We supply drives to a large machinery maker that reviews our price every year. We need an AC servo motor with a timing pulley for its belt axes.

1. Output: 750 W from a 200 V three-phase servo drive. 2.4 N m rated, 7.1 N m peak; 3,000 rpm rated, 4,500 rpm top. No brake.
2. Machine face: 80 mm servo flange, pilot 70 h7 × 3 mm, four M5 screws on a 90 mm circle, driven from the motor side. Shaft end 19 h6, its tip 35 mm from the mounting face, with a 6 mm key and an M5 thread in the tip.
3. Belt: T5, 16 mm wide, 22 teeth, its middle 25.5 mm from the mounting face. The other pulley guides it. Some users fit a coupling instead, so ours must come off.
4. Shaft loads: 392 N radial at the belt and 147 N axial either way, for 15,000 hours at rated speed.
5. Room: 140 mm behind the mounting face, 90 mm wide, 60 mm above the axis (leads excepted). At most 3 kg with pulley.
6. Rotor inertia at least 1.4 × 10⁻⁴ kg m², to suit our heavy loads.
7. Position to 20 bits a turn, and able to start under full control at switch-on, without hunting for the rotor's position. A zero mark once a turn is enough for the machine. 5 V supply, RS-485.
8. Continuous rated load in 40 °C air. Body IP65, shaft passage and plugs excepted. The machine's oil reaches the shaft and must stay out.
9. Short leads ending in Mini-Universal Mate-N-Lok plugs, four ways for power and six for position. Include the mating power half with a tail. Leave blank labels for rating, heat and shock.
10. 20,000 a year. This is a middle-priced product: cost matters, but failures on the line cost more. Avoid single-source items where possible.
11. You have presses, winding, turning, milling, grinding, gear cutting and moulding, with suppliers for castings, forgings, extrusions, sintered parts, sheet metal, circuit boards, magnets and bearings.

The designer's answer:

**What the shaft asks for**

750 W at 3,000 rpm is 750/314 = 2.4 N m, so the ratings agree. On a 22-tooth T5 pulley the pitch radius is 17.5 mm. The belt therefore pulls 137 N at rated torque and 406 N at peak. The peak figure is already above the 392 N the buyer allows, so peaks must stay short. I note that now, because no bearing choice removes it.

The belt runs 25.5 mm ahead of the mounting face. With the front bearing's middle 12.5 mm behind that face and the rear one's at 91.5 mm, the overhang is 38 mm on a span of 79 mm. The front bearing carries 392 × 117/79 = 581 N and the rear 189 N.

**A housing in three pieces**

A die-cast pot with the flange in one piece would save a joint. But it is nearly 90 mm deep, and 1° of draft over 87.5 mm costs 1.5 mm a side, all of which must be bored away again. I take an extruded 6063-T6 frame between two A380 die castings. The extrusion gives the corner flutes at no extra cost, and the M5 mounting screws need them: an 8.5 mm head on the 90 mm circle clears the flute by about 0.7 mm. Four M4 screws at each end go into alternate lobes. The other four lobes are left for the encoder cover's screws.

The frame is shrunk onto the stator, 0.1 mm tight cold. At 110 °C about 0.02 mm remains. Counting only the 2 mm wall, that gives 0.02/76 × 70,000 × 2/38 = 1 MPa. Over 107 cm² at a friction of 0.15 it holds 60 to 70 N m, against 7.1. That is at nominal sizes: 0.02 mm of tolerance would use it up, so a tighter fit must be worked out. A spring pin clocks the stator. O-rings on both spigots seal the frame, squeezed by 0.3 of 1.5 mm.

**Torque from a 45 mm stack**

The inertia target rules out a slim rotor. Inertia goes with the fourth power of diameter, so a 40 mm rotor would have about half that of a 47 mm one. I take 47 mm over the magnets. Core, magnets and shaft then come to 1.6 × 10⁻⁴ kg m². In a 48.4 mm bore, peak torque asks for 7.1/(2π × 0.0242² × 0.045) = 43 kPa of shear at the gap, and rated torque a third of that.

There are twelve slots and ten poles. A one-piece stator ring would have to be wound by a needle through slot mouths of 3.4 mm, with a lane left free for it. I make twelve separate teeth instead, wind each in the open with 42 turns of 0.7 mm wire, close them into a ring and weld the seams. This costs twelve welds and buys copper. Each tooth has PPS end caps and two polyester film liners that stand 2.2 mm beyond the stack. The film is PEN, a polyester of class F like the wire.

With an estimated 0.4 mWb a pole, the motor gives about 0.6 N m per ampere hot, so 4 A rated and 12 A at peak. Cold back-EMF at 4,500 rpm is about 181 V of the 200 V, so full peak torque can't be promised at top speed.

A ring-shaped circuit board joins the 24 coil ends, in place of hand-made splices. At top speed each 10 g magnet pulls outward with 0.010 × 471² × 0.022 = 49 N. Epoxy and an aramid wrap hold it, with 0.5 mm of running clearance left.

**Shaft, bearings and oil**

With a 19 mm shaft end, the next bearing bore is 20 mm, so the front bearing is a 6004. The rear is a 6002. The front one is fixed. A circlip in the housing would be cheaper, but its groove play would move the encoder disc, which runs 0.3 mm from its sensor. A stamped steel retainer clamps the outer ring instead. The rear bearing floats against a 50 N wave washer. Rearward thrust still beats the washer and takes up the front bearing's own play; the sensor's gap must be reckoned with it.

Life with both loads: thrust is 147 + 50 = 197 N, the equivalent load about 685 N, and (9,950/685)³ million turns at 3,000 rpm is about 17,000 hours.

The shaft is C45, sent out for induction hardening to 55 HRC where the seal runs, then ground. Bending at the front bearing is 392 × 38 N mm on 20 mm, or 19 MPa. The circlip groove sees about the same, and even with a notch factor of 3 it stays under 60 MPa, against some 250 for C45 in reversed bending. The lip seal goes in from the front, spring side to the machine, since the oil is on that side.

The pulley is brass: it hobs cleanly and needs no plating in its grooves. The metal is dear, and a plated steel pulley is the first thing to quote when price comes up.

**Twenty bits at the hot end**

A magnet on the shaft end gives one period a turn, which would have to be divided a million times. A glass disc with 2,048 lines needs only 512 steps a line. An encoder with its own bearings would spare us a clean room, but adds a coupling and a second pair of bearings. I take the kit type: the disc on an aluminium hub, the sensor on a small board below it, the LED above. Pole tracks show at switch-on how the magnets stand to the coils, which is enough to start. The angle within the turn is known once the index mark has passed. On the board that carries the LED, a processor counts the lines, 4,500/60 × 2,048 = 154,000 a second at top speed, and divides each with its two converters. A 3.3 V regulator and an RS-485 driver sit beside it.

The price is careful assembly. A picked shim sets the gap. The disc is nudged until its track runs true within 2 µm, then glued. That 2 µm on a 17.5 mm radius is 24 arcseconds, while one count is 1.2. The buyer gets 20 bits of resolution, not of accuracy.

**Heat**

I estimate 90 W of loss at rated load. About 0.04 m² of surface at 12 W/m² K and 60 K sheds some 30 W, so the rest must leave through the flange. Depending on the machine's plate, I expect 90 to 110 °C at the bracket and 20 K more in the winding. Encoder chips and the leads' inner connectors are therefore of the 125 °C grade, to be confirmed by the suppliers. Nitrile rubber suits the oil but lasts only to about 100 °C, so the seal and the leads' bushes must become fluorocarbon rubber unless they prove cooler.

**Leads that come off**

The cover and the power outlet block are glass-filled PBT. Each has a flat silicone gasket, squeezed from 1.0 to 0.8 mm, where feet round the screws stop it. Power enters by a plug that drops through a window in the frame, so a lead can be changed without opening the motor. The block's screws bend the lead between two ribs and a saddle, which takes the pull off the plug. The encoder lead is bonded into its bush (not in the model yet), held under a clamp, and unplugs once the cover is off.

**Order of work**

The wound stator goes into the frame at 150 °C. The front bearing is clamped in the flange, the rotor pressed through it, and the two guided into the stator against the magnets' pull. Then come the rear bracket, the oil seal, the power outlet, the encoder, the cover, the key and pulley, and last the plugs on the leads. Two set screws hold the pulley, so it comes off for a coupling.

**Against the brief**

The model that follows has neither the encoder board's circuit nor the second sources called for below. Both hold up its release, and so do the sums and questions still open, and the longest peak until it is measured.

- Rated and peak torque, speed: not shown yet. At 0.6 N m per ampere, 4 and 12 A give 2.4 and 7.2 N m against 2.4 and 7.1, on an estimated flux and without saturation. A field calculation must settle turns and stack length, then a test; torque falls off near 4,500 rpm. The 12 A of peak torque is above the 8.5 and 9 A ratings of the two power connectors, another reason to keep peaks short. I hold the current's mean heating over a cycle to that of the rated 4 A. Peaks of 12 A may then fill (4/12)² = 1/9 of the time, if no current flows between them. The machine's program must keep to that, with the drive's overload trip set to guard it. How long a single peak may last before a connector overheats has to be measured on a hot motor, and the limit may slow the machine's cycle. The inner connector, good for 125 °C, is soldered to the board of a winding that may reach 110 + 20 = 130 °C; if rated load alone overheats it, one rated for more heat must replace it.
- Flange, shaft end, belt line, removable pulley: met; pilot 70 × 3 mm, screws on 90 mm, tip at 35 mm, belt at 3.5 + 13 + 9 = 25.5 mm.
- Bearing life: met for fatigue, at about 17,000 hours against 15,000; the grease's life at up to 110 °C is to be tested. Peak belt pull exceeds the rated radial load. The buyer must tell us the load with peaks and belt tension, and the life be worked out for it.
- Room: met, 124 of 140 mm long, 80 of 90 mm wide, 53 of 60 mm above the axis.
- Mass: met, 2.62 of 3 kg.
- Inertia: met, 1.6 × 10⁻⁴ kg m² against 1.4.
- 5 V, RS-485 and 20 bits: missed until the circuit that joins the encoder board's chips and the processor's program are worked out; the noise of the counts is then to be tested. Start without hunting: missed until then too, since the same circuit and program must pass the pole tracks' reading to the drive; then to be tested.
- Rated load at 40 °C: to be tested, on a plate that conducts. It must take some 60 W; whether the machine's does is a question to the buyer.
- IP65 and oil: to be tested.
- Plugs, mating half with tail, three blank labels: met.
- Volume: the dies and moulds suit 20,000 a year. Stations to wind 240,000 teeth and align 20,000 discs are still to be planned.
- Cost: not costed; quotes and work times must be gathered before release.
- Single sources: missed for the optical sensor, LED, disc, the encoder board's processor and the encoder lead's inner connector. The processor needs a second maker's chip, with the program fitted to it. That connector must become a 125 °C type that two makers sell alike; for sensor, LED and disc a second maker's set has to be found and tested, which may cost another detector board.

design.py (build123d, millimetres) builds the pieces and their assembly, and ends with product, the parts list, where each made piece names the folder of its shop programs. Its other words: bodies: what moves as one, the first standing still; joins: how the copies of a body hold; joints: a tree, each at 0 in the pose drawn; flexible: thin and springy; cables: drawn only; order: each copy with the way it comes from, and how far; show: about six seconds of the product at work; in_place: wound, tied or threaded where it sits; yearly: how many are made in a year; spec: the ratings, loads, sizes and flows of such a product; drives: what moves each axis. Part 1 of 2:

FILE: design.py
"""AC servo motor, 750 W, 80 mm flange, with a T5 timing pulley."""

import math

from build123d import *


# Stations along the shaft count from the mounting face and are negative toward the rear.

# Outline that frame, rear bracket and cover share
SIZE = 80
FLUTE = 26  # from the axis to the wall of a corner flute
FLUTE_R = 8
LOBE_R = 4
CAST_DRAFT = 1
CORE_DRAFT = 2
MOULD_DRAFT = 0.7
LEAD_IN = 0.4
ROOT_R = 0.8
PLAY = 0.2  # of a moulded peg or pilot in its hole
CLEARANCE = {3: 3.4, 4: 4.5}
PITCH = {2.5: 0.45, 3: 0.5, 4: 0.7, 5: 0.8}

# Front flange; the machine face is the 80 mm servo flange: pilot 70 h7, 4 holes 6 on a circle of 90
FLANGE_T = 8
FLANGE_R = 4.5
FLANGE_STEP = 1.5
STEP_INSET = 0.2
PILOT_D = 70
PILOT_H = 3
BOLT_CIRCLE = 90
BOLT_HOLE = 6
TIE_AT = (21.5, 36)  # an M4 housing screw; the other three follow as a pinwheel
NOTCH_W = 8
NOTCH_DEPTH = 5
SEAL_OD = 32
SEAL_W = 7
SEAL_SEAT = -4.5
WEB_BORE = 29
FRONT_BEARING = (20, 42, 12)  # 6004: bore, outside, width
FRONT_BEARING_AT = -6.5
FRONT_RELIEF = (36, 0.5)  # the shoulder touches the outer ring only
FRONT_BOSS_D = 49
BEARING_PROUD = 0.15  # of its boss, so that the retainer clamps the narrowest ring too
FRONT_BOSS_END = FRONT_BEARING_AT - FRONT_BEARING[2] + BEARING_PROUD
FLANGE_FLOOR = -2
BEARING_RETAINER = (50, 36, 1.5)  # outside, bore, thick
RETAINER_SCREW_R = 25  # four M3, on the diagonal ribs
RETAINER_EAR = 8
RETAINER_BOSS = 7
RETAINER_THREAD = (8, 10)  # tapped and drilled
SEAL_POCKET = (7.2, 2.4)
SEAL_POCKET_R = 18.7
SEAL_POCKETS = 12
LOBE_POCKET = 4.5
LOBE_POCKET_AT = (21.5, 35.5)
RIB_T = 2.4
RIB_COUNT = 8

# Spigots of flange and bracket
SPIGOT_D = 75.97
SPIGOT_BORE = 69.5
SPIGOT_L = 4.5
O_RING = (73, 1.5)
O_GROOVE_D = 73.6
O_GROOVE_W = 2
O_GROOVE_AT = 1.2  # from the shoulder

# Frame
FRAME_FRONT = -FLANGE_T - FLANGE_STEP
FRAME_L = 87.5
FRAME_REAR = FRAME_FRONT - FRAME_L
FRAME_BORE = 76
STATOR_SEAT = 75.9  # shrunk on: 0.1 tight cold, 0.02 at 110 C, where it still holds 70 N m
FRAME_LEAD_IN = (0.4, 1)  # radial and along, for the O-rings
STATOR_STOP = (75.2, 3, 1.5)  # a land in the bore: diameter, length, ramp
TIE_THREAD = 10
TIE_DRILL = 13
STATOR_PIN = (2, 4)  # clocks the stator, and locates the cord saddle
STATOR_PIN_AT = -73.5
WINDOW = (17.2, 9, 2.5)  # for the phase plug: across, along, corners
WINDOW_AT = -88.1
EARTH_AT = (11.5, -90.8)  # across and along

# Rear bracket
BRACKET_T = 4
BRACKET_FACE = FRAME_REAR - BRACKET_T
REAR_BEARING = (15, 32, 9)  # 6002
REAR_BOSS_D = 39
REAR_BOSS_H = 14.5
REAR_FLOOR = 3.4
BRACKET_WEB = 3
BRACKET_RIBS = 6
BRACKET_RIB_H = 7
CENTRE_BORE = 16
WAVE = (31.6, 26.4, 0.4, 1.6)  # wave washer: outside, inside, strip, working height (free 3.0)
REAR_BEARING_AT = BRACKET_FACE + REAR_FLOOR + WAVE[3]

# Stator: 12 slots, 4 coils in series a phase, in star; 0.95 ohm; 0.6 N m/A and 2.4 N m at 4 A with the magnets at 110 C; class F
SLOTS = 12
SHEET = 0.5
STACK = 45
LAYERS = round(STACK / SHEET)
STACK_FRONT = -30
STACK_REAR = STACK_FRONT - STACK
STATOR_D = 76
STATOR_BORE = 48.4
YOKE_AT = 32.8  # from the axis to the yoke's flat underside
TOOTH_W = 7
TOOTH_END = 25.3
SHOE = (4.6, 24.3)
SLOT_R = 0.5
JOINT_AT = 36  # rib and groove between segments
JOINT_R = 0.7
SEAM_R = 0.6  # sinks the weld between two segments below the rim
BACK_GROOVE = (2.2, 1.2)  # wide and deep: for the stacking jig, the winder's chuck and the stator pin
PEG_AT = 34.6
PEG_HOLE = 2
PEG_L = 2.4
LINER_T = 0.25
LINER_CUFF = 2.2  # beyond either end of the stack, lapped over the insulator
FLAP_GAP = 0.03  # from the middle of the slot
FLAP_END = 24.2
COIL_INNER = 25.7
COIL_BUILD = (2.8, 3.4, 4)  # three steps from the bore outward
TURNS = 42  # a tooth, wound in six layers
WIRE_D = 0.7  # 0.75 at most over the enamel
COIL_END_AT = (3, 23.2)
CAP_BAR = 3
CAP_EDGE_R = 0.8
CAP_WINDOW = (4.4, 5)
CAP_LIP = (12, 1, 6.5)  # inner coil support: wide, thick, high
CAP_POST = (5.6, 2.2, 8.5)  # outer coil supports
CAP_POST_AT = 5.4
CAP_D = 73.6
CAP_PIN = (1.3, 1.5)
CAP_PIN_AT = (CAP_POST_AT + 1, YOKE_AT + CAP_POST[1] / 2)
BOARD_T = 1.6
RING_BOARD = (73, 43)
RING_BOARD_AT = STACK_REAR - CAP_POST[2]
COIL_HOLE = 0.95

# Phase connector: Micro-Fit 3.0, five ways with the second and fourth empty; it mates from above, through the frame's window
PHASE_PITCH = 3
PHASE_WAYS = {"V": -2, "U": 0, "W": 2}  # pitches from the middle
PHASE_AT = 26.8  # from the axis to the socket's pins
PHASE_HOLE = 1.02
PHASE_SOCKET = (18.65, 9.9, 4.4)
PHASE_MOUTH = 8.9  # from the pins
PHASE_PEG = (3.85, 4.32, 3)  # across, out from the pins, diameter
PHASE_PLUG = (15.85, 7.6, 4)
PHASE_SILO = (2.5, 6.4)
PHASE_LATCH = (3.6, 1, 6.8)  # wide, thick, and its back's height over the board

# Rotor: 10 poles; its inertia is 1.6e-4 kg m2
POLES = 10
ROTOR_D = 41
ROTOR_BORE = 21.95
ROTOR_RIB = (1.1, 0.8)  # keeps the magnets apart
STACKING_HOLE = (3, 16)  # diameter, and from the axis; two pins line the ribs up
MAGNET_D = 47
MAGNET_L = 44.5  # 0.5 under the core, whose height holds to half a sheet
MAGNET_W = 11.4
MAGNET_CROWN = 6.4
MAGNET_EDGE = 1.1  # thin edges lessen cogging
GLUE = 0.03
WRAP_T = 0.2
WRAP_L = 41
BALANCE_DISC = (46, 1.5)

# Shaft; its end is the standard one: 19 h6 x 35, key 6 x 6 to DIN 6885, M5 x 10 in the tip
TIP = 35
SHAFT_D = 18.99
TIP_THREAD = 10
TIP_DRILL = 13.5
TIP_CENTRE = 5.8  # 60 degrees, for the grinder's centre
PULLEY_AT = 3.5
BEARING_FIT = 0.01  # k5
SHAFT_CLIP = (19, 1.3, 1.2)  # DIN 471 for 20: groove diameter, groove width, ring
COLLAR_D = 24
CORE_SEAT_D = 22  # knurled
REAR_SHOULDER_D = 19
RELIEF = (1.3, 0.25)  # wide and deep, for the grinding wheel
NECK_D = 11
STUB_D = 7.98
STUB_FLAT = (0.5, 5.5)  # deep and long
KEY = (6, 6, 22)
KEYWAY_L = 25
KEYWAY_DEPTH = 3.5
KEY_ANGLE = 230

# Pulley: 22 teeth for a T5 belt, with the groove of DIN 7721-2, form N
TEETH = 22
PULLEY_D = 34.2
PULLEY_W = 18
FLANK_ANGLE = 25
GROOVE_W = 3.32
GROOVE_DEPTH = 1.95
GROOVE_ROOT_R = 0.4
GROOVE_TIP_R = 0.6
HUB_D = 30
HUB_L = 13
PULLEY_BORE = 19
HUB_KEYWAY = 2.8
BORE_EDGE = 0.15  # the hub stops on a low shoulder
SET_SCREW_AT = 9
SET_SCREWS = {"Key screw": (0, 2.5, 3), "Pulley screw": (90, 4, 5)}  # angle from the key, thread, length

ENCODER_D = 65
ENCODER_FLAT = 28  # leaves room for the lead's loop
BASE_T = 2.5
ALIGN_PLAY = 0.6  # lets the read head shift 0.3 each way until it is locked on the track
ALIGN_HOLE = 2.5 + ALIGN_PLAY
BASE_PILOT = (CENTRE_BORE - ALIGN_PLAY, 2.5)
BASE_BORE = 12.6
BASE_SCREW_R = 22.9
ENCODER_SCREW_R = 29.2
ENCODER_SCREW_START = 30
ENCODER_BOSS = (6, 7.5)  # in the bracket
DUST_RING = (54.6, 52)
HOLDER_H = 10.5
HOLDER_BOSS_D = 5.8
RETAINER = (24, 1.5)  # wide and thick
LED_TUBE = (7, 6)
LED_SEAT = (5.6, 0.8)  # for the LED's flange
LED_CAN = (4.7, 4)  # TO-46
LED_FLANGE = (5.4, 0.4)
LED_LENS = (4, 1.2)
TRACK_R = 17.5  # 2048 lines, interpolated 512 times: 20 bits a turn
SENSOR = (5, 5, 0.9)
SENSOR_GAP = 0.3
DETECTOR = (19.6, 11.8, 1)
DETECTOR_AT = 17.8
DETECTOR_R = 1.5
DETECTOR_PEG = (7.6, 14, 1.5)  # across, out, diameter
HEADER_R = 22.5
HEADER_PITCH = 1.27
HEADER_WAYS = 14
HEADER_HOLE = 0.65
HEADER_SOCKET_HOLE = 0.7
HEADER_PIN = 0.4
HEADER_SOCKET = (HEADER_WAYS * HEADER_PITCH + 0.4, 2.1, 4.4)
HEADER_MATE = 3
DISC = (39, 18, 1)  # its chrome lines face the sensor
DISC_AT = BASE_T + DETECTOR[2] + SENSOR[2] + SENSOR_GAP
DISC_PLAY = 0.3  # on the hub's spigot, for centring the track
SHIM = (14, 8, 0.5)  # DIN 988, picked from 0.2 to 0.8 to give the gap within 0.05
DISC_HUB_AT = 3.5
DISC_HUB = (15, 8.5, 8)  # diameter, length, bore
DISC_FLANGE = 22
DISC_SPIGOT = 1.5
DISC_SCREW_AT = 5.7
HUB_EDGE = 0.3
LED_PITCH = 2.54
LED_HOLE = 0.7
SOCKET = (14, 9.4, 6.4)  # Molex DuraClik, right-angle, 5 ways
SOCKET_PITCH = 2
SOCKET_AT = 27  # its mouth
BOARD_PLUG = (12, 12, 5)
BOARD_PLUG_MATE = 7  # of its length lie in the socket
MAIN_BOARD_AT = BASE_T + HOLDER_H
PROCESSOR = (7, 7, 0.9)  # in the middle of the encoder board's rear face
LINE_DRIVER = (4.9, 6, 1.75)  # over its leads, as the regulator
REGULATOR = (6.5, 7, 1.8)
CHIP_AT = (13, 12)  # line driver, with the regulator opposite
SHAFT_END = BRACKET_FACE - DISC_HUB_AT - DISC_HUB[1]

# Encoder cover
GASKET_T = 1
GASKET_GAP = 0.8  # squeezed by a fifth; a finer seam would not outlast the mouldings' 0.1
STOP_D = 5.4  # feet round the screws of cover and block, which set that gap
STOP_HOLE = 5.9
GASKET_BORE = 68
COVER_L = 21
WALL = 2
PAD_H = 2
PAD_D = 56
SOCKET_RECESS = (19, 19, 3)  # inside the end wall, over the board's socket and plug: wide, long, corners
SOCKET_RECESS_AT = 25
SOCKET_RECESS_TAPER = 25
SOCKET_HEADROOM = 0.7
HEAD_NOTCH_R = 4.3
HEAD_NOTCH_L = 6.5
COVER_SCREW_AT = (21, 35)
COVER_FLOOR = 4.5
COUNTERBORE = 6
OUTLET_W = 23
OUTLET_AT = (45.8, 10)  # middle of its inclined seat: up and rearward
OUTLET_TILT = 20
OUTLET_REAR = 44
OUTLET_BLEND = 1.5
CLAMP_L = 16
CLAMP_SCREW_AT = 8.6
CLAMP_PILOT = (1.8, 5)
CLAMP_HOLE = 2.5
OUTLET_WAY = 7.2
OUTLET_POCKET = (3.4, 2.8)
OUTLET_POCKETS = (16.6, 8.8, 10.4)  # apart across and along, and their middle
OUTLET_SLOT = (5.2, 3, 4.5)  # wide, high, deep
OUTLET_SLOT_AT = 41

# Power outlet block
BLOCK_L = 31.5
BLOCK_W = 35
BLOCK_TOP = 53 - SIZE / 2 - GASKET_GAP
BLOCK_TOP_W = 29
BLOCK_FOOT = 2.8
BLOCK_SLOPE = 8.5
BLOCK_WALL = 1.8
BLOCK_FRONT = -69
BLOCK_SCREW_AT = (13, -82)  # across and along
BLOCK_FLOOR = 3.7
BLOCK_LEAD_AT = 5.3
SEAL_WALL_AT = -94.6  # an inner wall shuts the block on the frame, ahead of the bracket's seam
LEAD_D = 6.5
BUSH_HOLE = 8.5
BUSH_FLANGE = (12, 1.5)  # of the encoder lead's bush, which anchors that lead
BLOCK_BUSH_FLANGE = 10
BLOCK_NECK = BLOCK_WALL - PLAY
BUSH_SQUEEZE = 0.3  # on bore, neck and collar; 23% of the neck's wall
BUSH_NOSE = (10, 9, 2.5)
# Cord grip: the block's screws bend the power lead between two ribs of the block and the tooth of a saddle on the frame
GRIP_FRONT = -3.5  # from the block's front face, close behind the bush
GRIP_RIB = (14.6, 1.4)  # wide and thick
GRIP_BITE = (0.6, 0.9)  # of ribs and tooth, 23% of the lead
SADDLE = (6, 11, 5.6)
SADDLE_TOOTH = 1.6
SADDLE_SOCKET = 1.3  # deep, for the stator pin

# Labels, left blank
LABEL_T = 0.1
DATA_LABEL = (17, 25)
DATA_LABEL_AT = 10.5
HEAT_LABEL = (32, 25)
HEAT_LABEL_AT = -83
SHOCK_LABEL = 15.5
SHOCK_LABEL_AT = -53.5

# Plugs: Mini-Universal Mate-N-Lok
PLUG_PITCH = 4.14
PLUG_BODY = 14.5
SILO = (3.7, 9)
CAVITY_D = 2.4
CAP_REAR = 11
PLUG_RIB = (0.8, 1.8, 4)  # guards the latch: thick, high, long
CAP_RIB = (1.2, 0.7)  # wide and high
PLUG_GRIP = 0.04
PHASE_D = 1.5
SIGNAL_D = 1.2  # AWG 22 in ETFE, 150 C
TIE_STRAP = (4.8, 1.3)
TIE_LOOP = (22, 8)
TIE_HEAD = (8, 8, 6)
TIE_WINDOW = (3, 5.2, 1.5)

FOOT = (Align.CENTER, Align.CENTER, Align.MIN)
TOP = (Align.CENTER, Align.CENTER, Align.MAX)


def polar(r, angle):
    return r * math.cos(math.radians(angle)), r * math.sin(math.radians(angle))


def pattern(point, count=4, start=0):
    """A point and its turned copies about the axis."""
    r, angle = math.hypot(*point), math.degrees(math.atan2(point[1], point[0]))
    return [polar(r, angle + start + 360 * k / count) for k in range(count)]


def slope(angle):
    return math.tan(math.radians(angle))


def body_outline(inset=0):
    """The square with its four corner flutes."""
    half, flute = SIZE / 2 - inset, FLUTE - inset
    with BuildSketch() as outline:
        Rectangle(2 * half, 2 * flute)
        Rectangle(2 * flute, 2 * half)
        corners = outline.vertices()
        fillet([v for v in corners if abs(abs(v.X) - abs(v.Y)) < 1], FLUTE_R + inset)
        fillet([v for v in outline.vertices() if abs(abs(v.X) + abs(v.Y) - half - flute) < 0.01], LOBE_R - inset)
    return outline.sketch


def drafted_outlines(start, end, draft, inset=0):
    """Two sections of that outline to loft; it narrows from start to end."""
    return [Pos(0, 0, start) * body_outline(inset), Pos(0, 0, end) * body_outline(inset + abs(end - start) * slope(draft))]


def section(points):
    """A half section (radius, height) to revolve about z."""
    with BuildSketch(Plane.XZ) as half:
        with BuildLine():
            Polyline(*points, close=True)
        make_face()
    return half.sketch


def tapped(d, thread, drilled):
    """Half section of a blind tapped hole that goes down from z = 0."""
    core = (d - PITCH[d]) / 2
    return section([(0, 0), (d / 2, 0), (d / 2, -thread), (core, -thread), (core, -drilled), (0, -drilled - core * slope(20))])


def spigot_profile(shoulder):
    """The outside of a spigot with its O-ring groove, from its shoulder down to its end."""
    r, groove, end = SPIGOT_D / 2, shoulder - O_GROOVE_AT, shoulder - SPIGOT_L
    return [(r, shoulder), (r, groove), (O_GROOVE_D / 2, groove), (O_GROOVE_D / 2, groove - O_GROOVE_W), (r, groove - O_GROOVE_W),
            (r, end + LEAD_IN), (r - LEAD_IN, end)]


# ---------------------------------------------------------------- housing


RETAINER_SCREWS = pattern((RETAINER_SCREW_R, 0), start=45)
ENCODER_SCREWS = pattern((ENCODER_SCREW_R, 0), 3, ENCODER_SCREW_START)
BASE_SCREWS = pattern((BASE_SCREW_R, 0), 2)


def flange_notches():
    """The four edge notches that take the heads of the housing screws."""
    with BuildPart() as notches:
        with BuildSketch(Plane.XY.offset(1)):
            with PolarLocations(0, 4):
                with Locations((TIE_AT[0], TIE_AT[1] + NOTCH_W / 2)):
                    SlotCenterToCenter(NOTCH_W, NOTCH_W + 0.2, rotation=90)
        extrude(amount=-NOTCH_DEPTH - 1, taper=CORE_DRAFT)
    return notches.part


def flange_pockets():
    """Core out the lobes that have no screw, and the ring round the oil seal"""
    with BuildPart() as pockets:
        with BuildSketch(Plane.XY.offset(FRAME_FRONT - 1)):
            with Locations(*pattern((-LOBE_POCKET_AT[0], LOBE_POCKET_AT[1]))):
                Circle(LOBE_POCKET / 2)
        extrude(amount=FLANGE_FLOOR - FRAME_FRONT + 1, taper=CORE_DRAFT)
        with BuildSketch(Plane.XY.offset(FRONT_BEARING_AT - 0.5)):
            with PolarLocations(SEAL_POCKET_R, SEAL_POCKETS):
                SlotOverall(*SEAL_POCKET, rotation=90)
        extrude(amount=SEAL_W, taper=CORE_DRAFT)
    return pockets.part


def rib_pockets():
    """Two pockets between the flange's ribs, one on either side of a boss for the retainer's screw"""
    rim, end = SPIGOT_BORE / 2, FRAME_FRONT - SPIGOT_L
    grown = (end - FRONT_BOSS_END) * slope(CORE_DRAFT)
    with BuildPart() as pockets:
        with BuildSketch(Plane.XY.offset(end)) as sector:
            Polygon((0, 0), (SIZE, 0), polar(SIZE, 360 / RIB_COUNT), align=None)
            Circle(rim, mode=Mode.INTERSECT)
            Circle(FRONT_BOSS_D / 2 + grown, mode=Mode.SUBTRACT)
            with PolarLocations(rim / 2, RIB_COUNT):
                Rectangle(rim + 2, RIB_T, mode=Mode.SUBTRACT)
            with Locations((RETAINER_SCREW_R, 0)):
                Circle(RETAINER_BOSS / 2 + grown, mode=Mode.SUBTRACT)
            fillet(sector.vertices(), 1.5)
        extrude(amount=FLANGE_FLOOR - end, taper=CORE_DRAFT)
        fillet(pockets.faces().sort_by(Axis.Z)[-1].edges(), ROOT_R)
        mirror(about=Plane.XZ)
    return pockets.part


def flange_casting():
    """The flange's unmachined shape."""
    boss, end, pockets = FRONT_BOSS_D / 2, FRAME_FRONT - SPIGOT_L, rib_pockets()
    grown = (end - FRONT_BOSS_END) * slope(CORE_DRAFT)
    with BuildPart() as flange:
        with BuildSketch():
            RectangleRounded(SIZE, SIZE, FLANGE_R)
        extrude(amount=-FLANGE_T, taper=CAST_DRAFT)
        loft(drafted_outlines(-FLANGE_T, FRAME_FRONT, CAST_DRAFT, STEP_INSET), ruled=True)
        revolve(section([(0, PILOT_H), (PILOT_D / 2 - LEAD_IN, PILOT_H), (PILOT_D / 2, PILOT_H - LEAD_IN), (PILOT_D / 2, 0),
                         *spigot_profile(FRAME_FRONT), (boss + grown, end), (boss, FRONT_BOSS_END), (0, FRONT_BOSS_END)]), Axis.Z)
        with Locations(*[(x, y, end) for x, y in RETAINER_SCREWS]):
            Cone(RETAINER_BOSS / 2, RETAINER_BOSS / 2 + grown, end - FRONT_BOSS_END, align=TOP)
        with PolarLocations(0, len(RETAINER_SCREWS), 45):
            add(pockets, mode=Mode.SUBTRACT)
        add(flange_notches(), mode=Mode.SUBTRACT)
        add(flange_pockets(), mode=Mode.SUBTRACT)
    return flange.part


def make_front_flange():
    seal, web, seat, (relief, recess) = SEAL_OD / 2, WEB_BORE / 2, FRONT_BEARING[1] / 2, FRONT_RELIEF
    retainer_hole = revolve(tapped(3, *RETAINER_THREAD), Axis.Z)
    with BuildPart() as flange:
        add(flange_casting())
        # Oil seal seat, bearing seat and the retainer's threads
        revolve(section([(0, PILOT_H), (seal + LEAD_IN / 2, PILOT_H), (seal, PILOT_H - LEAD_IN), (seal, SEAL_SEAT), (web, SEAL_SEAT),
                         (web, FRONT_BEARING_AT + recess), (relief / 2, FRONT_BEARING_AT + recess), (relief / 2, FRONT_BEARING_AT),
                         (seat, FRONT_BEARING_AT), (seat, FRONT_BOSS_END + LEAD_IN), (seat + LEAD_IN, FRONT_BOSS_END), (0, FRONT_BOSS_END)]),
                Axis.Z, mode=Mode.SUBTRACT)
        with Locations(*[Location((x, y, FRONT_BOSS_END), (180, 0, 0)) for x, y in RETAINER_SCREWS]):
            add(retainer_hole, mode=Mode.SUBTRACT)
        with PolarLocations(BOLT_CIRCLE / 2, 4, 45):
            Hole(BOLT_HOLE / 2)
        with Locations(*pattern(TIE_AT)):
            Hole(CLEARANCE[4] / 2)
    return flange.part


def make_bearing_retainer():
    """Clamps the front bearing's outer ring to its shoulder, so that thrust can't shift it"""
    outside, bore, thick = BEARING_RETAINER
    with BuildPart() as retainer:
        with BuildSketch() as outline:
            Circle(outside / 2)
            with Locations(*RETAINER_SCREWS):
                Circle(RETAINER_EAR / 2)
            fillet([v for v in outline.vertices() if abs(math.hypot(v.X, v.Y) - outside / 2) < 0.01 and abs(v.X * v.Y) > 1], 3)
            Circle(bore / 2, mode=Mode.SUBTRACT)
            with Locations(*RETAINER_SCREWS):
                Circle(CLEARANCE[3] / 2, mode=Mode.SUBTRACT)
        extrude(amount=thick)
    return retainer.part


def make_frame():
    bore, seat, (flare, lead) = FRAME_BORE / 2, STATOR_SEAT / 2, FRAME_LEAD_IN
    stop, (land, long, ramp) = STACK_FRONT - FRAME_FRONT, STATOR_STOP
    tie_hole = revolve(tapped(4, TIE_THREAD, TIE_DRILL), Axis.Z)
    with BuildPart() as frame:
        extrude(body_outline(), amount=-FRAME_L)
        revolve(section([(0, 0), (bore + flare, 0), (bore, -lead), (bore, stop + long + ramp), (land / 2, stop + long), (land / 2, stop), (seat, stop),
                         (seat, stop - STACK), (bore, stop - STACK - ramp), (bore, lead - FRAME_L), (bore + flare, -FRAME_L), (0, -FRAME_L)]), Axis.Z, mode=Mode.SUBTRACT)
        with Locations(*pattern(TIE_AT), *[Location((x, y, -FRAME_L), (180, 0, 0)) for x, y in pattern(TIE_AT)]):
            add(tie_hole, mode=Mode.SUBTRACT)
        # Under the outlet block: the plug's window, two M3 for the block, one for the earth, and the stator pin's hole
        with BuildSketch(Plane((0, SIZE / 2, -FRAME_FRONT), x_dir=(1, 0, 0), z_dir=(0, -1, 0))):
            with Locations((0, WINDOW_AT)):
                RectangleRounded(*WINDOW)
            with Locations((0, STATOR_PIN_AT)):
                Circle(STATOR_PIN[0] / 2)
            with Locations(BLOCK_SCREW_AT, (-BLOCK_SCREW_AT[0], BLOCK_SCREW_AT[1]), EARTH_AT):
                Circle(3 / 2)
        extrude(amount=8, mode=Mode.SUBTRACT)
    return frame.part


def bracket_casting():
    """The bracket's unmachined shape; z = 0 is its rear face, and the bearing boss hangs below."""
    boss, rim, lean, end = REAR_BOSS_D / 2, SPIGOT_BORE / 2, slope(CORE_DRAFT), -BRACKET_T - SPIGOT_L
    with BuildPart() as bracket:
        loft(drafted_outlines(0, -BRACKET_T, CAST_DRAFT), ruled=True)
        revolve(section([(0, -BRACKET_WEB), (0, -REAR_BOSS_H), (boss, -REAR_BOSS_H), (boss + REAR_BOSS_H * lean, -BRACKET_WEB),
                         (rim - 0.4, -BRACKET_WEB), (rim, end), *spigot_profile(-BRACKET_T)[::-1], (rim, -1), (0, -1)]), Axis.Z)
        revolve(section([(boss + REAR_BOSS_H * lean, -BRACKET_WEB), (rim - 0.4, -BRACKET_WEB), (rim, end), (boss + 1, end)]), Axis.Z, mode=Mode.SUBTRACT)
        fillet(bracket.edges().filter_by(GeomType.CIRCLE).filter_by_position(Axis.Z, -BRACKET_WEB - 0.01, 0.01 - BRACKET_WEB), ROOT_R)
        # Ribs and the bosses of the encoder's screws
        with BuildSketch(Plane.XY.offset(-1)):
            with PolarLocations((boss + rim) / 2, BRACKET_RIBS):
                Rectangle(rim - boss + 2, RIB_T + 0.4)
        extrude(amount=1 - BRACKET_RIB_H, taper=CORE_DRAFT)
        with BuildSketch(Plane.XY.offset(-1)):
            with PolarLocations(ENCODER_SCREW_R + 2, 3, ENCODER_SCREW_START):
                SlotCenterToCenter(4, ENCODER_BOSS[0] + 0.4)
            with PolarLocations(BASE_SCREW_R - 2, 2):
                SlotCenterToCenter(4, ENCODER_BOSS[0] + 0.4)
        extrude(amount=1 - ENCODER_BOSS[1], taper=CORE_DRAFT)
    return bracket.part


def make_rear_bracket():
    seat, bore = REAR_BEARING[1] / 2, CENTRE_BORE / 2
    with BuildPart() as bracket:
        add(bracket_casting())
        # Seat of the floating bearing, and the bore that centres the encoder
        revolve(section([(0, 0), (bore + LEAD_IN, 0), (bore, -LEAD_IN), (bore, -REAR_FLOOR), (seat, -REAR_FLOOR),
                         (seat, LEAD_IN - REAR_BOSS_H), (seat + LEAD_IN, -REAR_BOSS_H), (0, -REAR_BOSS_H)]), Axis.Z, mode=Mode.SUBTRACT)
        with Locations(*pattern((-TIE_AT[0], TIE_AT[1]))):
            Hole(CLEARANCE[4] / 2)
        with Locations(*pattern(COVER_SCREW_AT)):
            Hole(3 / 2)
        with Locations(*ENCODER_SCREWS, *BASE_SCREWS):
            Hole(2.5 / 2)
    return bracket.part


# The inclined seat of the encoder outlet; its z points along the lead, its y toward the shaft end
OUTLET = Plane((0, *OUTLET_AT), x_dir=(1, 0, 0), z_dir=(0, math.cos(math.radians(OUTLET_TILT)), -math.sin(math.radians(OUTLET_TILT))))


def lobe_cuts(at, reach):
    """Four round-cornered fields that begin a reach inside a screw and run out over its lobe."""
    way = math.copysign(1, at[0])
    with BuildSketch() as fields:
        with PolarLocations(0, 4):
            with Locations((at[0] + way * (10 - reach), at[1] + 10 - reach)):
                RectangleRounded(20, 20, reach)
    return fields.sketch


def cover_notches(grow=0):
    """Notches that leave the heads of the bracket's screws free."""
    with BuildPart() as notches:
        extrude(lobe_cuts((-TIE_AT[0], TIE_AT[1]), HEAD_NOTCH_R + grow), amount=HEAD_NOTCH_L + grow, taper=MOULD_DRAFT)
    return notches.part


def cover_room(wall=WALL):
    """The cover's hollow, which goes round notches and screw bosses, and over the board's socket."""
    top = COVER_L - wall
    recess = MAIN_BOARD_AT + BOARD_T + SOCKET[2] + SOCKET_HEADROOM - (COVER_L - WALL)
    with BuildPart() as room:
        loft(drafted_outlines(0, top, MOULD_DRAFT, wall), ruled=True)
        for at, reach in (((-TIE_AT[0], TIE_AT[1]), HEAD_NOTCH_R), (COVER_SCREW_AT, COUNTERBORE / 2)):
            extrude(Plane.XY.offset(top) * lobe_cuts(at, reach + wall), amount=-top, taper=MOULD_DRAFT, mode=Mode.SUBTRACT)
        with Locations((0, 0, top)):
            Cone(PAD_D / 2 - wall / 2, PAD_D / 2 - wall / 2 - PAD_H / 2, PAD_H, align=FOOT)
        with BuildSketch(Plane.XY.offset(top)):
            with Locations((0, SOCKET_RECESS_AT)):
                RectangleRounded(*SOCKET_RECESS)
        extrude(amount=recess, taper=SOCKET_RECESS_TAPER)
    return room.part


def outlet_holes():
    """Seat of the bush, the way of the cores and four coring pockets, all drawn straight up"""
    collar, deep = BUSH_FLANGE[0] / 2 + 0.1, BUSH_FLANGE[1] - BUSH_SQUEEZE
    floor, above = OUTLET.from_local_coords((0, 0, -deep)), Plane((0, OUTLET_AT[0] + 4, 0), x_dir=(1, 0, 0), z_dir=(0, -1, 0))
    with BuildPart() as holes:
        with Locations(OUTLET):
            Cone(collar, collar + deep * slope(OUTLET_TILT + 1), deep, align=TOP)
        with BuildSketch(above):
            with Locations((0, floor.Z)):
                Circle(OUTLET_WAY / 2)
        extrude(amount=above.origin.Y - SIZE / 2 + 2 * WALL, taper=MOULD_DRAFT)
        with BuildSketch(above):
            with Locations((0, OUTLET_POCKETS[2])):
                with GridLocations(*OUTLET_POCKETS[:2], 2, 2):
                    RectangleRounded(*OUTLET_POCKET, 0.8)
        extrude(amount=above.origin.Y - SIZE / 2 + LEAD_IN, taper=MOULD_DRAFT)
    return holes.part


def cover_moulding():
    end, half = COVER_L + PAD_H, OUTLET_W / 2
    ridge = OUTLET.from_local_coords((0, -CLAMP_L / 2, 0))
    front = OUTLET_AT[0] - (OUTLET_AT[1] - GASKET_GAP) * slope(OUTLET_TILT)
    with BuildPart() as outlet:
        with BuildSketch(Plane.YZ):
            Polygon((PAD_D / 2 - 5, GASKET_GAP), (front, GASKET_GAP), (ridge.Y, ridge.Z), (OUTLET_REAR, end), (PAD_D / 2 - 5, end), align=None)
        extrude(amount=half + 1, both=True)
        with BuildSketch():
            Rectangle(OUTLET_W, 3 * SIZE)
        extrude(amount=end + 1, taper=MOULD_DRAFT, mode=Mode.INTERSECT)
    with BuildPart() as cover:
        loft(drafted_outlines(GASKET_GAP, COVER_L, MOULD_DRAFT), ruled=True)
        fillet(cover.faces().sort_by(Axis.Z)[-1].edges(), 0.8)
        with Locations((0, 0, COVER_L)):
            Cone(PAD_D / 2 + PAD_H / 2, PAD_D / 2, PAD_H, align=FOOT)
        add(outlet.part)
        fillet([e for e in cover.edges(Select.NEW) if abs((e @ 0.5).X) > half - 1 and abs((e @ 0.5).Y - SIZE / 2) < 0.5 and e.length > COVER_L / 2], OUTLET_BLEND)
        add(cover_room(), mode=Mode.SUBTRACT)
        add(cover_notches(), mode=Mode.SUBTRACT)
        # Counterbores of the four screws, and like holes that core out the other lobes
        for at, floor in ((COVER_SCREW_AT, COVER_FLOOR), ((-COVER_SCREW_AT[0], COVER_SCREW_AT[1]), HEAD_NOTCH_L + WALL)):
            with Locations(*[(x, y, floor) for x, y in pattern(at)]):
                Cone(COUNTERBORE / 2, COUNTERBORE / 2 + (end - floor) * slope(MOULD_DRAFT), end - floor, align=FOOT, mode=Mode.SUBTRACT)
        with Locations(*pattern(COVER_SCREW_AT)):
            Cylinder(STOP_D / 2, 2 * GASKET_GAP, align=FOOT)
            Cylinder(CLEARANCE[3] / 2, COVER_FLOOR, align=FOOT, mode=Mode.SUBTRACT)
        add(outlet_holes(), mode=Mode.SUBTRACT)
        # Slots that core out the back of the outlet
        with BuildSketch(Plane.XY.offset(end + 1)):
            with Locations((0, OUTLET_SLOT_AT)):
                with GridLocations(OUTLET_SLOT[0] + 1.5, 0, 3, 1):
                    RectangleRounded(*OUTLET_SLOT[:2], 0.8)
        extrude(amount=-OUTLET_SLOT[2] - 1, taper=MOULD_DRAFT, mode=Mode.SUBTRACT)
    return cover.part


def make_encoder_cover():
    core = CLAMP_PILOT[0] / 2
    pilot = revolve(section([(0, 0), (core, 0), (core, -CLAMP_PILOT[1]), (0, -CLAMP_PILOT[1] - core * slope(31))]), Axis.Z)
    with BuildPart() as cover:
        add(cover_moulding())
        with Locations(OUTLET):
            with Locations((CLAMP_SCREW_AT, 0), (-CLAMP_SCREW_AT, 0)):
                add(pilot, mode=Mode.SUBTRACT)
    return cover.part


def make_cover_gasket():
    with BuildPart() as gasket:
        with BuildSketch():
            add(body_outline())
            add(lobe_cuts((-TIE_AT[0], TIE_AT[1]), HEAD_NOTCH_R), mode=Mode.SUBTRACT)
            Circle(GASKET_BORE / 2, mode=Mode.SUBTRACT)
            with Locations(*pattern(COVER_SCREW_AT)):
                Circle(STOP_HOLE / 2, mode=Mode.SUBTRACT)
        extrude(amount=GASKET_T)
    return gasket.part


def make_lead_clamp():
    with BuildPart() as clamp:
        with BuildSketch():
            RectangleRounded(OUTLET_W - 0.4, CLAMP_L, 1)
        extrude(amount=WALL, taper=3)
        chamfer(clamp.faces().sort_by(Axis.Z)[-1].edges(), LEAD_IN)
        Hole(BUSH_HOLE / 2)
        with Locations((CLAMP_SCREW_AT, 0), (-CLAMP_SCREW_AT, 0)):
            Hole(CLAMP_HOLE / 2)
    return clamp.part


# The outlet block's own x runs along the shaft from its front face, and its z up from its rim
BLOCK_SCREWS = [(BLOCK_SCREW_AT[1] - BLOCK_FRONT, side * BLOCK_SCREW_AT[0]) for side in (1, -1)]


def block_body(wall=0):
    """The block's outside, or with a wall its hollow."""
    half, top, below = BLOCK_W / 2 - wall, BLOCK_TOP - wall, 1 if wall else 0
    waist, crown, rear = half - 1.2, BLOCK_TOP_W / 2 - wall, wall - BLOCK_L
    with BuildPart() as body:
        with BuildSketch(Plane.XY.offset(-below)):
            with Locations((-BLOCK_L / 2, 0)):
                RectangleRounded(BLOCK_L - 2 * wall, 2 * half, 2.5 - wall)
        extrude(amount=top + below, taper=CAST_DRAFT)
        with BuildSketch(Plane.YZ) as front:
            side = [(half + 1, -2), (half + 1, BLOCK_FOOT - 2 - wall / 2), (waist, BLOCK_FOOT + 0.6 - wall / 2), (crown, top)]
            Polygon(*side, *[(-y, z) for y, z in side[::-1]], align=None)
            fillet(front.vertices().group_by(Axis.Y)[-1], 0.8)
        extrude(amount=-BLOCK_L, mode=Mode.INTERSECT)
        with BuildSketch(Plane.XZ):
            Polygon((rear - 1, top - BLOCK_SLOPE - 1 + wall / 2), (rear + BLOCK_SLOPE + 1 - wall / 2, top + 1), (rear - 1, top + 1), align=None)
        extrude(amount=BLOCK_W, both=True, mode=Mode.SUBTRACT)
    return body.part


def block_pockets(grow=0, floor=BLOCK_FLOOR):
    """The pockets of the block's two screws, which break out through its sides."""
    with BuildPart() as pockets:
        with BuildSketch(Plane.XY.offset(BLOCK_TOP + 1)):
            with Locations(*[(x, y + math.copysign(3, y)) for x, y in BLOCK_SCREWS]):
                SlotCenterToCenter(6, COUNTERBORE + 0.5 + 2 * grow, rotation=90)
        extrude(amount=floor - BLOCK_TOP - 1, taper=CAST_DRAFT)
    return pockets.part


def block_room(wall=BLOCK_WALL):
    """The block's hollow, which goes round the screws' pockets."""
    return block_body(wall) - block_pockets(wall, -2)


def block_ribs():
    """The sealing wall, and the two ribs of the cord grip, which straddle the saddle"""
    (wide, thick), seal = GRIP_RIB, SEAL_WALL_AT - BLOCK_FRONT - BLOCK_WALL / 2
    with BuildPart() as ribs:
        with BuildSketch():
            with Locations((seal, 0)):
                Rectangle(BLOCK_WALL, BLOCK_W)
            with Locations((GRIP_FRONT - thick / 2, 0), (GRIP_FRONT - SADDLE[0] + thick / 2, 0)):
                Rectangle(thick, wide)
        extrude(amount=BLOCK_TOP, taper=-MOULD_DRAFT)
        with BuildSketch(Plane.YZ):
            with Locations((0, -GASKET_GAP)):
                Trapezoid(SADDLE[1] + 2 * PLAY, SADDLE[2] + PLAY, 90 - CAST_DRAFT, align=FOOT[1:])
            with Locations((0, BLOCK_LEAD_AT - GRIP_BITE[0])):
                Circle(LEAD_D / 2)
        extrude(amount=-BLOCK_L / 2, mode=Mode.SUBTRACT)
    return ribs.part


def make_outlet_block():
    with BuildPart() as block:
        add(block_body())
        add(block_room() - block_ribs(), mode=Mode.SUBTRACT)
        add(block_pockets(), mode=Mode.SUBTRACT)
        with Locations(*BLOCK_SCREWS):
            Cylinder(STOP_D / 2, GASKET_GAP, align=TOP)
            Cylinder(CLEARANCE[3] / 2, 2 * BLOCK_FLOOR, mode=Mode.SUBTRACT)
        with BuildSketch(Plane.YZ):
            with Locations((0, BLOCK_LEAD_AT)):
                Circle(BUSH_HOLE / 2)
        extrude(amount=-BLOCK_WALL - 1, mode=Mode.SUBTRACT)
    return block.part


SADDLE_AT = BLOCK_FRONT + GRIP_FRONT - SADDLE[0] / 2


def make_cord_saddle():
    """Lies on the frame under the power lead, pushed on the stator pin's outer end"""
    lead = GASKET_GAP + BLOCK_LEAD_AT
    with BuildPart() as saddle:
        with BuildSketch():
            RectangleRounded(*SADDLE[:2], 0.6)
        extrude(amount=SADDLE[2], taper=CAST_DRAFT)
        with Locations(Location((0, 0, lead + GRIP_BITE[1]), (0, 90, 0))):
            Cylinder(LEAD_D / 2, SADDLE_TOOTH, mode=Mode.SUBTRACT)
        with Locations(*[Location((side * SADDLE_TOOTH / 2, 0, lead), (0, side * 90, 0)) for side in (1, -1)]):
            Cylinder(LEAD_D / 2, SADDLE[0], align=FOOT, mode=Mode.SUBTRACT)
        with Locations((STATOR_PIN_AT - SADDLE_AT, 0)):
            Cylinder(STATOR_PIN[0] / 2, SADDLE_SOCKET, align=FOOT, mode=Mode.SUBTRACT)
    return saddle.part


def make_block_gasket():
    """Its opening lies wholly on the frame."""
    front, rear = -2.8, SEAL_WALL_AT - BLOCK_FRONT + PLAY
    with BuildPart() as gasket:
        with BuildSketch():
            with Locations((-BLOCK_L / 2, 0)):
                RectangleRounded(BLOCK_L + 0.6, BLOCK_W + 0.8, 2.8)
            with Locations(((front + rear) / 2, 0)):
                RectangleRounded(front - rear, BLOCK_W - 5.4, 1, mode=Mode.SUBTRACT)
            with Locations(*BLOCK_SCREWS):
                Circle(STOP_HOLE / 2 + BLOCK_WALL)
                Circle(STOP_HOLE / 2, mode=Mode.SUBTRACT)
        extrude(amount=GASKET_T)
    return gasket.part


def bush(collar, wall):
    """A collar below z = 0, a neck through the wall, and a nose outside."""
    bore, neck, thick, (root, tip, length) = (LEAD_D - BUSH_SQUEEZE) / 2, (BUSH_HOLE + BUSH_SQUEEZE) / 2, BUSH_FLANGE[1], BUSH_NOSE
    with BuildPart() as rubber:
        revolve(section([(bore, -thick), (collar / 2, -thick), (collar / 2, 0), (neck, 0), (neck, wall), (root / 2, wall),
                         (tip / 2, wall + length), (bore, wall + length)]), Axis.Z)
    return rubber.part


def make_lead_bush():
    return bush(BUSH_FLANGE[0], WALL)


def make_block_bush():
    """Its neck is shorter than the block's wall is thick, so collar and nose press on it."""
    return bush(BLOCK_BUSH_FLANGE, BLOCK_NECK)


def label(outline):
    with BuildPart() as film:
        extrude(outline, amount=LABEL_T)
    return film.part


def make_data_label():
    return label(RectangleRounded(*DATA_LABEL, 1))


def make_heat_label():
    return label(RectangleRounded(*HEAT_LABEL, 1))


def make_shock_label():
    with BuildSketch() as outline:
        RegularPolygon(SHOCK_LABEL / math.sqrt(3), 3, rotation=90)
        fillet(outline.vertices(), 1.2)
    return label(outline.sketch)


# ---------------------------------------------------------------- stator


def make_stator_lamination():
    """One T-shaped segment; its tooth points from +y to the axis."""
    edge, half = slope(180 / SLOTS), TOOTH_W / 2
    side = [(SIZE / 2 * edge, SIZE / 2), (YOKE_AT * edge, YOKE_AT), (half, YOKE_AT), (half, TOOTH_END), SHOE, (SHOE[0], SHOE[1] - 2)]
    with BuildPart() as lamination:
        with BuildSketch() as outline:
            Polygon(*side[::-1], *[(-x, y) for x, y in side], align=None)
            fillet([v for v in outline.vertices() if abs(abs(v.X) - half) < 0.01], SLOT_R)
            Circle(STATOR_D / 2, mode=Mode.INTERSECT)
            Circle(STATOR_BORE / 2, mode=Mode.SUBTRACT)
            with Locations(polar(JOINT_AT, 90 + 180 / SLOTS)):
                Circle(JOINT_R)
            with Locations(polar(JOINT_AT, 90 - 180 / SLOTS)):
                Circle(JOINT_R + 0.02, mode=Mode.SUBTRACT)
            with Locations(*[polar(STATOR_D / 2, 90 + way * 180 / SLOTS) for way in (1, -1)]):
                Circle(SEAM_R, mode=Mode.SUBTRACT)
            with Locations((0, STATOR_D / 2)):
                RectangleRounded(BACK_GROOVE[0], 2 * BACK_GROOVE[1], 0.3, mode=Mode.SUBTRACT)
            with Locations((0, PEG_AT)):
                Circle(PEG_HOLE / 2, mode=Mode.SUBTRACT)
        extrude(amount=SHEET)
    return lamination.part


TOOTH_MIDDLE = (COIL_INNER + YOKE_AT) / 2
LIP_AT = COIL_INNER - LINER_T


def make_insulator():
    """The end cap of a tooth; z = 0 lies on the stack."""
    with BuildPart() as cap:
        with Locations((0, TOOTH_MIDDLE)):
            Box(TOOTH_W, YOKE_AT - COIL_INNER + 1.4, CAP_BAR, align=FOOT)
        fillet(cap.edges().filter_by(Axis.Y).group_by(Axis.Z)[-1], CAP_EDGE_R)
        with Locations((0, TOOTH_MIDDLE)):
            Box(*CAP_WINDOW, CAP_BAR, align=FOOT, mode=Mode.SUBTRACT)
        with BuildSketch():
            with Locations((0, YOKE_AT + 3)):
                Rectangle(2 * CAP_POST_AT + CAP_POST[0], 6)
            Circle(CAP_D / 2, mode=Mode.INTERSECT)
        extrude(amount=CAP_BAR)
        with BuildSketch():
            with Locations((0, LIP_AT - CAP_LIP[1] / 2)):
                RectangleRounded(*CAP_LIP[:2], 0.4)
        extrude(amount=CAP_LIP[2], taper=MOULD_DRAFT)
        with BuildSketch(Plane.XY.offset(CAP_BAR)):
            with Locations((CAP_POST_AT, CAP_PIN_AT[1]), (-CAP_POST_AT, CAP_PIN_AT[1])):
                RectangleRounded(*CAP_POST[:2], 0.5)
        extrude(amount=CAP_POST[2] - CAP_BAR, taper=MOULD_DRAFT)
        with Locations((*CAP_PIN_AT, CAP_POST[2])):
            Cylinder(CAP_PIN[0] / 2, CAP_PIN[1], align=FOOT)
        with Locations((0, PEG_AT)):
            Cylinder((PEG_HOLE - PLAY) / 2, PEG_L, align=TOP)
    return cap.part


def make_tooth_pad():
    """Leads the heat of the end turns through the insulator's window into the tooth."""
    with BuildPart() as pad:
        with BuildSketch():
            RectangleRounded(CAP_WINDOW[0] - 0.1, CAP_WINDOW[1] - 0.1, 0.5)
        extrude(amount=CAP_BAR)
    return pad.part

def slot_side(y, inset):
    """A point that lies inset from the middle of the slot, on the tooth's side of it."""
    return y * slope(180 / SLOTS) - inset / math.cos(math.pi / SLOTS), y


def liner_path(inset=0):
    """Corners of the liner's outer face, or one inset from it: over the shoe, up the tooth, under the yoke, and down the middle of the slot."""
    flank, shoe, flap_end = TOOTH_W / 2 + inset, LIP_AT + inset, slot_side(FLAP_END, FLAP_GAP)
    return [(slot_side(LIP_AT, 2 * FLAP_GAP + LINER_T)[0], shoe), (flank, shoe), (flank, YOKE_AT - inset), slot_side(YOKE_AT - inset, FLAP_GAP + inset),
            tuple(a + b for a, b in zip(flap_end, polar(inset, 180 - 180 / SLOTS)))]


def make_slot_liner():
    """Wraps one side of a coil all round; its flap is folded down after winding and parts the phases. Every way from wire to iron is over 2.2 long."""
    outer, inner = liner_path(), liner_path(LINER_T)
    with BuildPart() as liner:
        with BuildSketch():
            with BuildLine():
                FilletPolyline(*outer, radius=SLOT_R)
                FilletPolyline(*inner, radius=SLOT_R - LINER_T)
                for end in (0, -1):
                    Line(outer[end], inner[end])
            make_face()
        extrude(amount=STACK / 2 + LINER_CUFF, both=True)
    return liner.part


def make_coil():
    """Wound in three steps round tooth, liners and insulators; both ends cross the insulator's lip and rise through the connection board."""
    wide, long, corner = TOOTH_W + 2 * LINER_T, STACK + 2 * CAP_BAR, CAP_EDGE_R
    step = (YOKE_AT - LINER_T - COIL_INNER) / len(COIL_BUILD)
    middle, over, tip = COIL_INNER + step / 2, -STACK / 2 - CAP_LIP[2] - WIRE_D, -STACK / 2 - CAP_POST[2] - BOARD_T - 1
    with BuildPart() as coil:
        for k, build in enumerate(COIL_BUILD):
            with BuildSketch(Plane.XZ.offset(-COIL_INNER - k * step)):
                RectangleRounded(wide + 2 * build, long + 2 * build, corner + build)
                RectangleRounded(wide, long, corner, mode=Mode.SUBTRACT)
            extrude(amount=-step)
        chamfer(coil.faces().sort_by(Axis.Y)[-1].edges(), LINER_T)
        chamfer(coil.faces().sort_by(Axis.Y)[0].edges(), LINER_T)
        for x in (COIL_END_AT[0], -COIL_END_AT[0]):
            with BuildLine() as end:
                FilletPolyline((x, middle, -long / 2 - 1), (x, middle, over), (x, COIL_END_AT[1], over), (x, COIL_END_AT[1], tip), radius=WIRE_D)
            with BuildSketch(Plane(end.line @ 0, z_dir=end.line % 0)):
                Circle(WIRE_D / 2)
            sweep(path=end.line)
    return coil.part


COIL_PADS = [pattern((side * COIL_END_AT[0], COIL_END_AT[1]), SLOTS) for side in (1, -1)]
PHASE_PINS = {phase: (k * PHASE_PITCH, PHASE_AT) for phase, k in PHASE_WAYS.items()}
PHASE_PEGS = [(side * PHASE_PEG[0], PHASE_AT + PHASE_PEG[1]) for side in (1, -1)]


def make_connection_board():
    with BuildPart() as board:
        with BuildSketch():
            Circle(RING_BOARD[0] / 2)
            Circle(RING_BOARD[1] / 2, mode=Mode.SUBTRACT)
            with Locations(*COIL_PADS[0], *COIL_PADS[1]):
                Circle(COIL_HOLE / 2, mode=Mode.SUBTRACT)
            with Locations(*pattern(CAP_PIN_AT, SLOTS)):
                Circle(CAP_PIN[0] / 2 + PLAY, mode=Mode.SUBTRACT)
            with Locations(*PHASE_PINS.values()):
                Circle(PHASE_HOLE / 2, mode=Mode.SUBTRACT)
            with Locations(*PHASE_PEGS):
                Circle(PHASE_PEG[2] / 2, mode=Mode.SUBTRACT)
        extrude(amount=BOARD_T)
    return board.part


def phase_silos(shrink=0):
    """The five silos of the phase plug, from the socket's mouth inward; a bevel on each keys it."""
    with BuildPart() as silos:
        with BuildSketch(Plane.XZ):
            with Locations((0, PHASE_SOCKET[2] / 2)):
                with GridLocations(PHASE_PITCH, 0, 5, 1):
                    squares = Rectangle(PHASE_SILO[0] - shrink, PHASE_SILO[0] - shrink)
            chamfer(squares.vertices().group_by(Axis.Y)[0], 0.5)
        extrude(amount=PHASE_SILO[1])
    return silos.part


def make_phase_socket():
    """Its mouth is at y = 0 and faces +y; its pins are clipped 0.5 under the board."""
    high = PHASE_SOCKET[2]
    with BuildPart() as socket:
        Box(*PHASE_SOCKET, align=(Align.CENTER, Align.MAX, Align.MIN))
        with BuildSketch(Plane.YZ):
            Polygon((-2.5, high), (0, high), (-2.5, high + 1.2), align=None)  # the latch's ramp
        extrude(amount=0.7, both=True)
        add(phase_silos(PLUG_GRIP), mode=Mode.SUBTRACT)
        with Locations(*[(x, -PHASE_MOUTH) for x, _ in PHASE_PINS.values()]):
            Box(0.64, 0.64, BOARD_T + 0.5, align=TOP)
        with Locations(*[(x, PHASE_PEG[1] - PHASE_MOUTH) for x, _ in PHASE_PEGS]):
            Cylinder(PHASE_PEG[2] / 2 - 0.05, BOARD_T + 1.2, align=TOP)
    return socket.part


def make_phase_plug():
    """Lies as it does in the socket, with its thumb latch away from the board."""
    (_, long, high), (wide, thick, back), middle = PHASE_PLUG, PHASE_LATCH, PHASE_SOCKET[2] / 2
    with BuildPart() as plug:
        with Locations((0, 0, middle)):
            Box(*PHASE_PLUG, align=(Align.CENTER, Align.MIN, Align.CENTER))
        add(phase_silos())
        with BuildSketch(Plane.YZ):
            Polygon((1.5, middle + high / 2), (2.7, middle + high / 2), (2.7, back - thick), (long, back - thick), (long, back), (-4, back),
                    (-4, back - thick), (1.5, back - thick), align=None)
        extrude(amount=wide / 2, both=True)
        with BuildSketch(Plane.XZ.offset(-long)):
            with Locations((0, middle)):
                with GridLocations(PHASE_PITCH, 0, 5, 1):
                    Rectangle(2.2, 2.2)
        extrude(amount=long - 2, mode=Mode.SUBTRACT)
    return plug.part


# ---------------------------------------------------------------- rotor


JOURNAL_D = FRONT_BEARING[0] + BEARING_FIT
REAR_JOURNAL_D = REAR_BEARING[0] + BEARING_FIT
COLLAR_AT = FRONT_BEARING_AT - FRONT_BEARING[2]
REAR_SHOULDER_AT = REAR_BEARING_AT + REAR_BEARING[2]
CORE_SEAT_FRONT = STACK_FRONT + BALANCE_DISC[1]
CORE_SEAT_REAR = STACK_REAR - BALANCE_DISC[1]
CORE_SEAT_END = CORE_SEAT_REAR - 1
NECK_AT = REAR_BEARING_AT - 0.6
STUB_AT = BRACKET_FACE - DISC_HUB_AT + SHIM[2]


def make_shaft():
    """The keyway and the flat for the disc hub face +x."""
    end, journal, rear, c = SHAFT_D / 2, JOURNAL_D / 2, REAR_JOURNAL_D / 2, LEAD_IN
    clip, (relief_w, relief) = SHAFT_CLIP[0] / 2, RELIEF
    tip_hole = revolve(tapped(5, TIP_THREAD, TIP_DRILL), Axis.Z)
    with BuildPart() as shaft:
        revolve(section([
            (0, TIP), (end - c, TIP), (end, TIP - c), (end, PULLEY_AT), (journal - 0.2, PULLEY_AT), (journal, PULLEY_AT - 2 * c),
            (journal, FRONT_BEARING_AT + SHAFT_CLIP[1]), (clip, FRONT_BEARING_AT + SHAFT_CLIP[1]), (clip, FRONT_BEARING_AT), (journal, FRONT_BEARING_AT),
            (journal, COLLAR_AT + relief_w), (journal - relief, COLLAR_AT + relief_w), (journal - relief, COLLAR_AT), (COLLAR_D / 2, COLLAR_AT),
            (COLLAR_D / 2, CORE_SEAT_FRONT), (CORE_SEAT_D / 2, CORE_SEAT_FRONT), (CORE_SEAT_D / 2, CORE_SEAT_REAR), (CORE_SEAT_D / 2 - c, CORE_SEAT_END),
            (REAR_SHOULDER_D / 2, CORE_SEAT_END), (REAR_SHOULDER_D / 2, REAR_SHOULDER_AT), (rear - relief, REAR_SHOULDER_AT),
            (rear - relief, REAR_SHOULDER_AT - relief_w), (rear, REAR_SHOULDER_AT - relief_w), (rear, NECK_AT + c), (rear - c, NECK_AT),
            (NECK_D / 2, NECK_AT), (NECK_D / 2, STUB_AT), (STUB_D / 2, STUB_AT), (STUB_D / 2, SHAFT_END + c), (STUB_D / 2 - c, SHAFT_END), (0, SHAFT_END)]), Axis.Z)
        with Locations((0, 0, TIP)):
            add(tip_hole, mode=Mode.SUBTRACT)
            Cone(0, TIP_CENTRE / 2, TIP_CENTRE / 2 / slope(30), align=TOP, mode=Mode.SUBTRACT)
        with BuildSketch(Plane.YZ.offset(end - KEYWAY_DEPTH)):
            with Locations((0, TIP)):
                SlotOverall(2 * KEYWAY_L, KEY[0], rotation=90)
        extrude(amount=KEY[1], mode=Mode.SUBTRACT)
        with Locations((STUB_D / 2 - STUB_FLAT[0], 0, SHAFT_END)):
            Box(2, STUB_D, STUB_FLAT[1], align=(Align.MIN, Align.CENTER, Align.MIN), mode=Mode.SUBTRACT)
    return shaft.part


def make_rotor_lamination():
    with BuildPart() as lamination:
        with BuildSketch():
            Circle(ROTOR_D / 2)
            with PolarLocations(ROTOR_D / 2, POLES):
                RectangleRounded(2 * ROTOR_RIB[1], ROTOR_RIB[0], 0.3)
            Circle(ROTOR_BORE / 2, mode=Mode.SUBTRACT)
            with PolarLocations(STACKING_HOLE[1], 2):
                Circle(STACKING_HOLE[0] / 2, mode=Mode.SUBTRACT)
        extrude(amount=SHEET)
    return lamination.part


def make_magnet():
    """An arc about +y."""
    inner, outer = ROTOR_D / 2 + GLUE, MAGNET_D / 2
    foot = (MAGNET_W / 2, math.sqrt(inner**2 - (MAGNET_W / 2) ** 2))
    crown = (MAGNET_CROWN / 2, math.sqrt(outer**2 - (MAGNET_CROWN / 2) ** 2))
    with BuildPart() as magnet:
        with BuildSketch():
            with BuildLine():
                Polyline(foot, (foot[0], foot[1] + MAGNET_EDGE), crown)
                mirror(about=Plane.YZ)
                ThreePointArc(crown, (0, outer), (-crown[0], crown[1]))
                ThreePointArc(foot, (0, inner), (-foot[0], foot[1]))
            make_face()
        extrude(amount=MAGNET_L)
    return magnet.part


def tube(outside, bore, length, edge=0):
    with BuildPart() as ring:
        Cylinder(outside / 2, length, align=FOOT)
        if edge:
            chamfer(ring.edges().filter_by(GeomType.CIRCLE), edge)
        Hole(bore / 2)
    return ring.part


def make_balance_disc():
    """Shuts the magnets in at either end, and gives the metal that is drilled away in balancing."""
    return tube(BALANCE_DISC[0], ROTOR_BORE, BALANCE_DISC[1])


def make_magnet_wrap():
    return tube(MAGNET_D + 2 * WRAP_T, MAGNET_D, WRAP_L)


def pulley_teeth():
    """The toothed outline; one groove faces +x."""
    tip, root = PULLEY_D / 2, PULLEY_D / 2 - GROOVE_DEPTH
    mouth = math.sqrt(tip**2 - (GROOVE_W / 2) ** 2)
    flank = [(x, GROOVE_W / 2 + (x - mouth) * slope(FLANK_ANGLE)) for x in (root, tip + LEAD_IN)]
    with BuildSketch() as teeth:
        Circle(tip)
        with PolarLocations(0, TEETH):
            Polygon(*[(x, -y) for x, y in flank], *flank[::-1], align=None, mode=Mode.SUBTRACT)
        fillet([v for v in teeth.vertices() if math.hypot(v.X, v.Y) > tip - 0.01], GROOVE_TIP_R)
        fillet([v for v in teeth.vertices() if math.hypot(v.X, v.Y) < root + 0.1], GROOVE_ROOT_R)
    return teeth.sketch


def make_pulley():
    """The keyway faces +x."""
    bore, hub, tip, end, c = PULLEY_BORE / 2, HUB_D / 2, PULLEY_D / 2, HUB_L + PULLEY_W, LEAD_IN
    with BuildPart() as pulley:
        revolve(section([(bore + BORE_EDGE, 0), (hub - c, 0), (hub, c), (hub, HUB_L), (tip - c, HUB_L), (tip, HUB_L + c), (tip, end - c), (tip - c, end),
                         (bore + c, end), (bore, end - c), (bore, BORE_EDGE)]), Axis.Z)
        with BuildSketch(Plane.XY.offset(HUB_L)):
            Circle(tip + 1)
            add(pulley_teeth(), mode=Mode.SUBTRACT)
        extrude(amount=PULLEY_W, mode=Mode.SUBTRACT)
        Box(bore + HUB_KEYWAY, KEY[0], end, align=(Align.MIN, Align.CENTER, Align.MIN), mode=Mode.SUBTRACT)
        for angle, d, _ in SET_SCREWS.values():
            with Locations(Pos(0, 0, SET_SCREW_AT) * Rot(0, 0, angle) * Rot(0, 90, 0)):
                Cylinder(d / 2, HUB_D, align=FOOT, mode=Mode.SUBTRACT)
    return pulley.part


def make_key():
    with BuildPart() as key:
        with BuildSketch():
            SlotOverall(KEY[2], KEY[0])
        extrude(amount=KEY[1])
        chamfer(key.faces().sort_by(Axis.Z)[0].edges() + key.faces().sort_by(Axis.Z)[-1].edges(), 0.3)
    return key.part


# ---------------------------------------------------------------- encoder


DETECTOR_PEGS = [(side * DETECTOR_PEG[0], -DETECTOR_PEG[1]) for side in (1, -1)]
HEADER_PINS = [((k - (HEADER_WAYS - 1) / 2) * HEADER_PITCH, -HEADER_R) for k in range(HEADER_WAYS)]
LED_PINS = [(side * LED_PITCH / 2, -TRACK_R) for side in (-1, 1)]
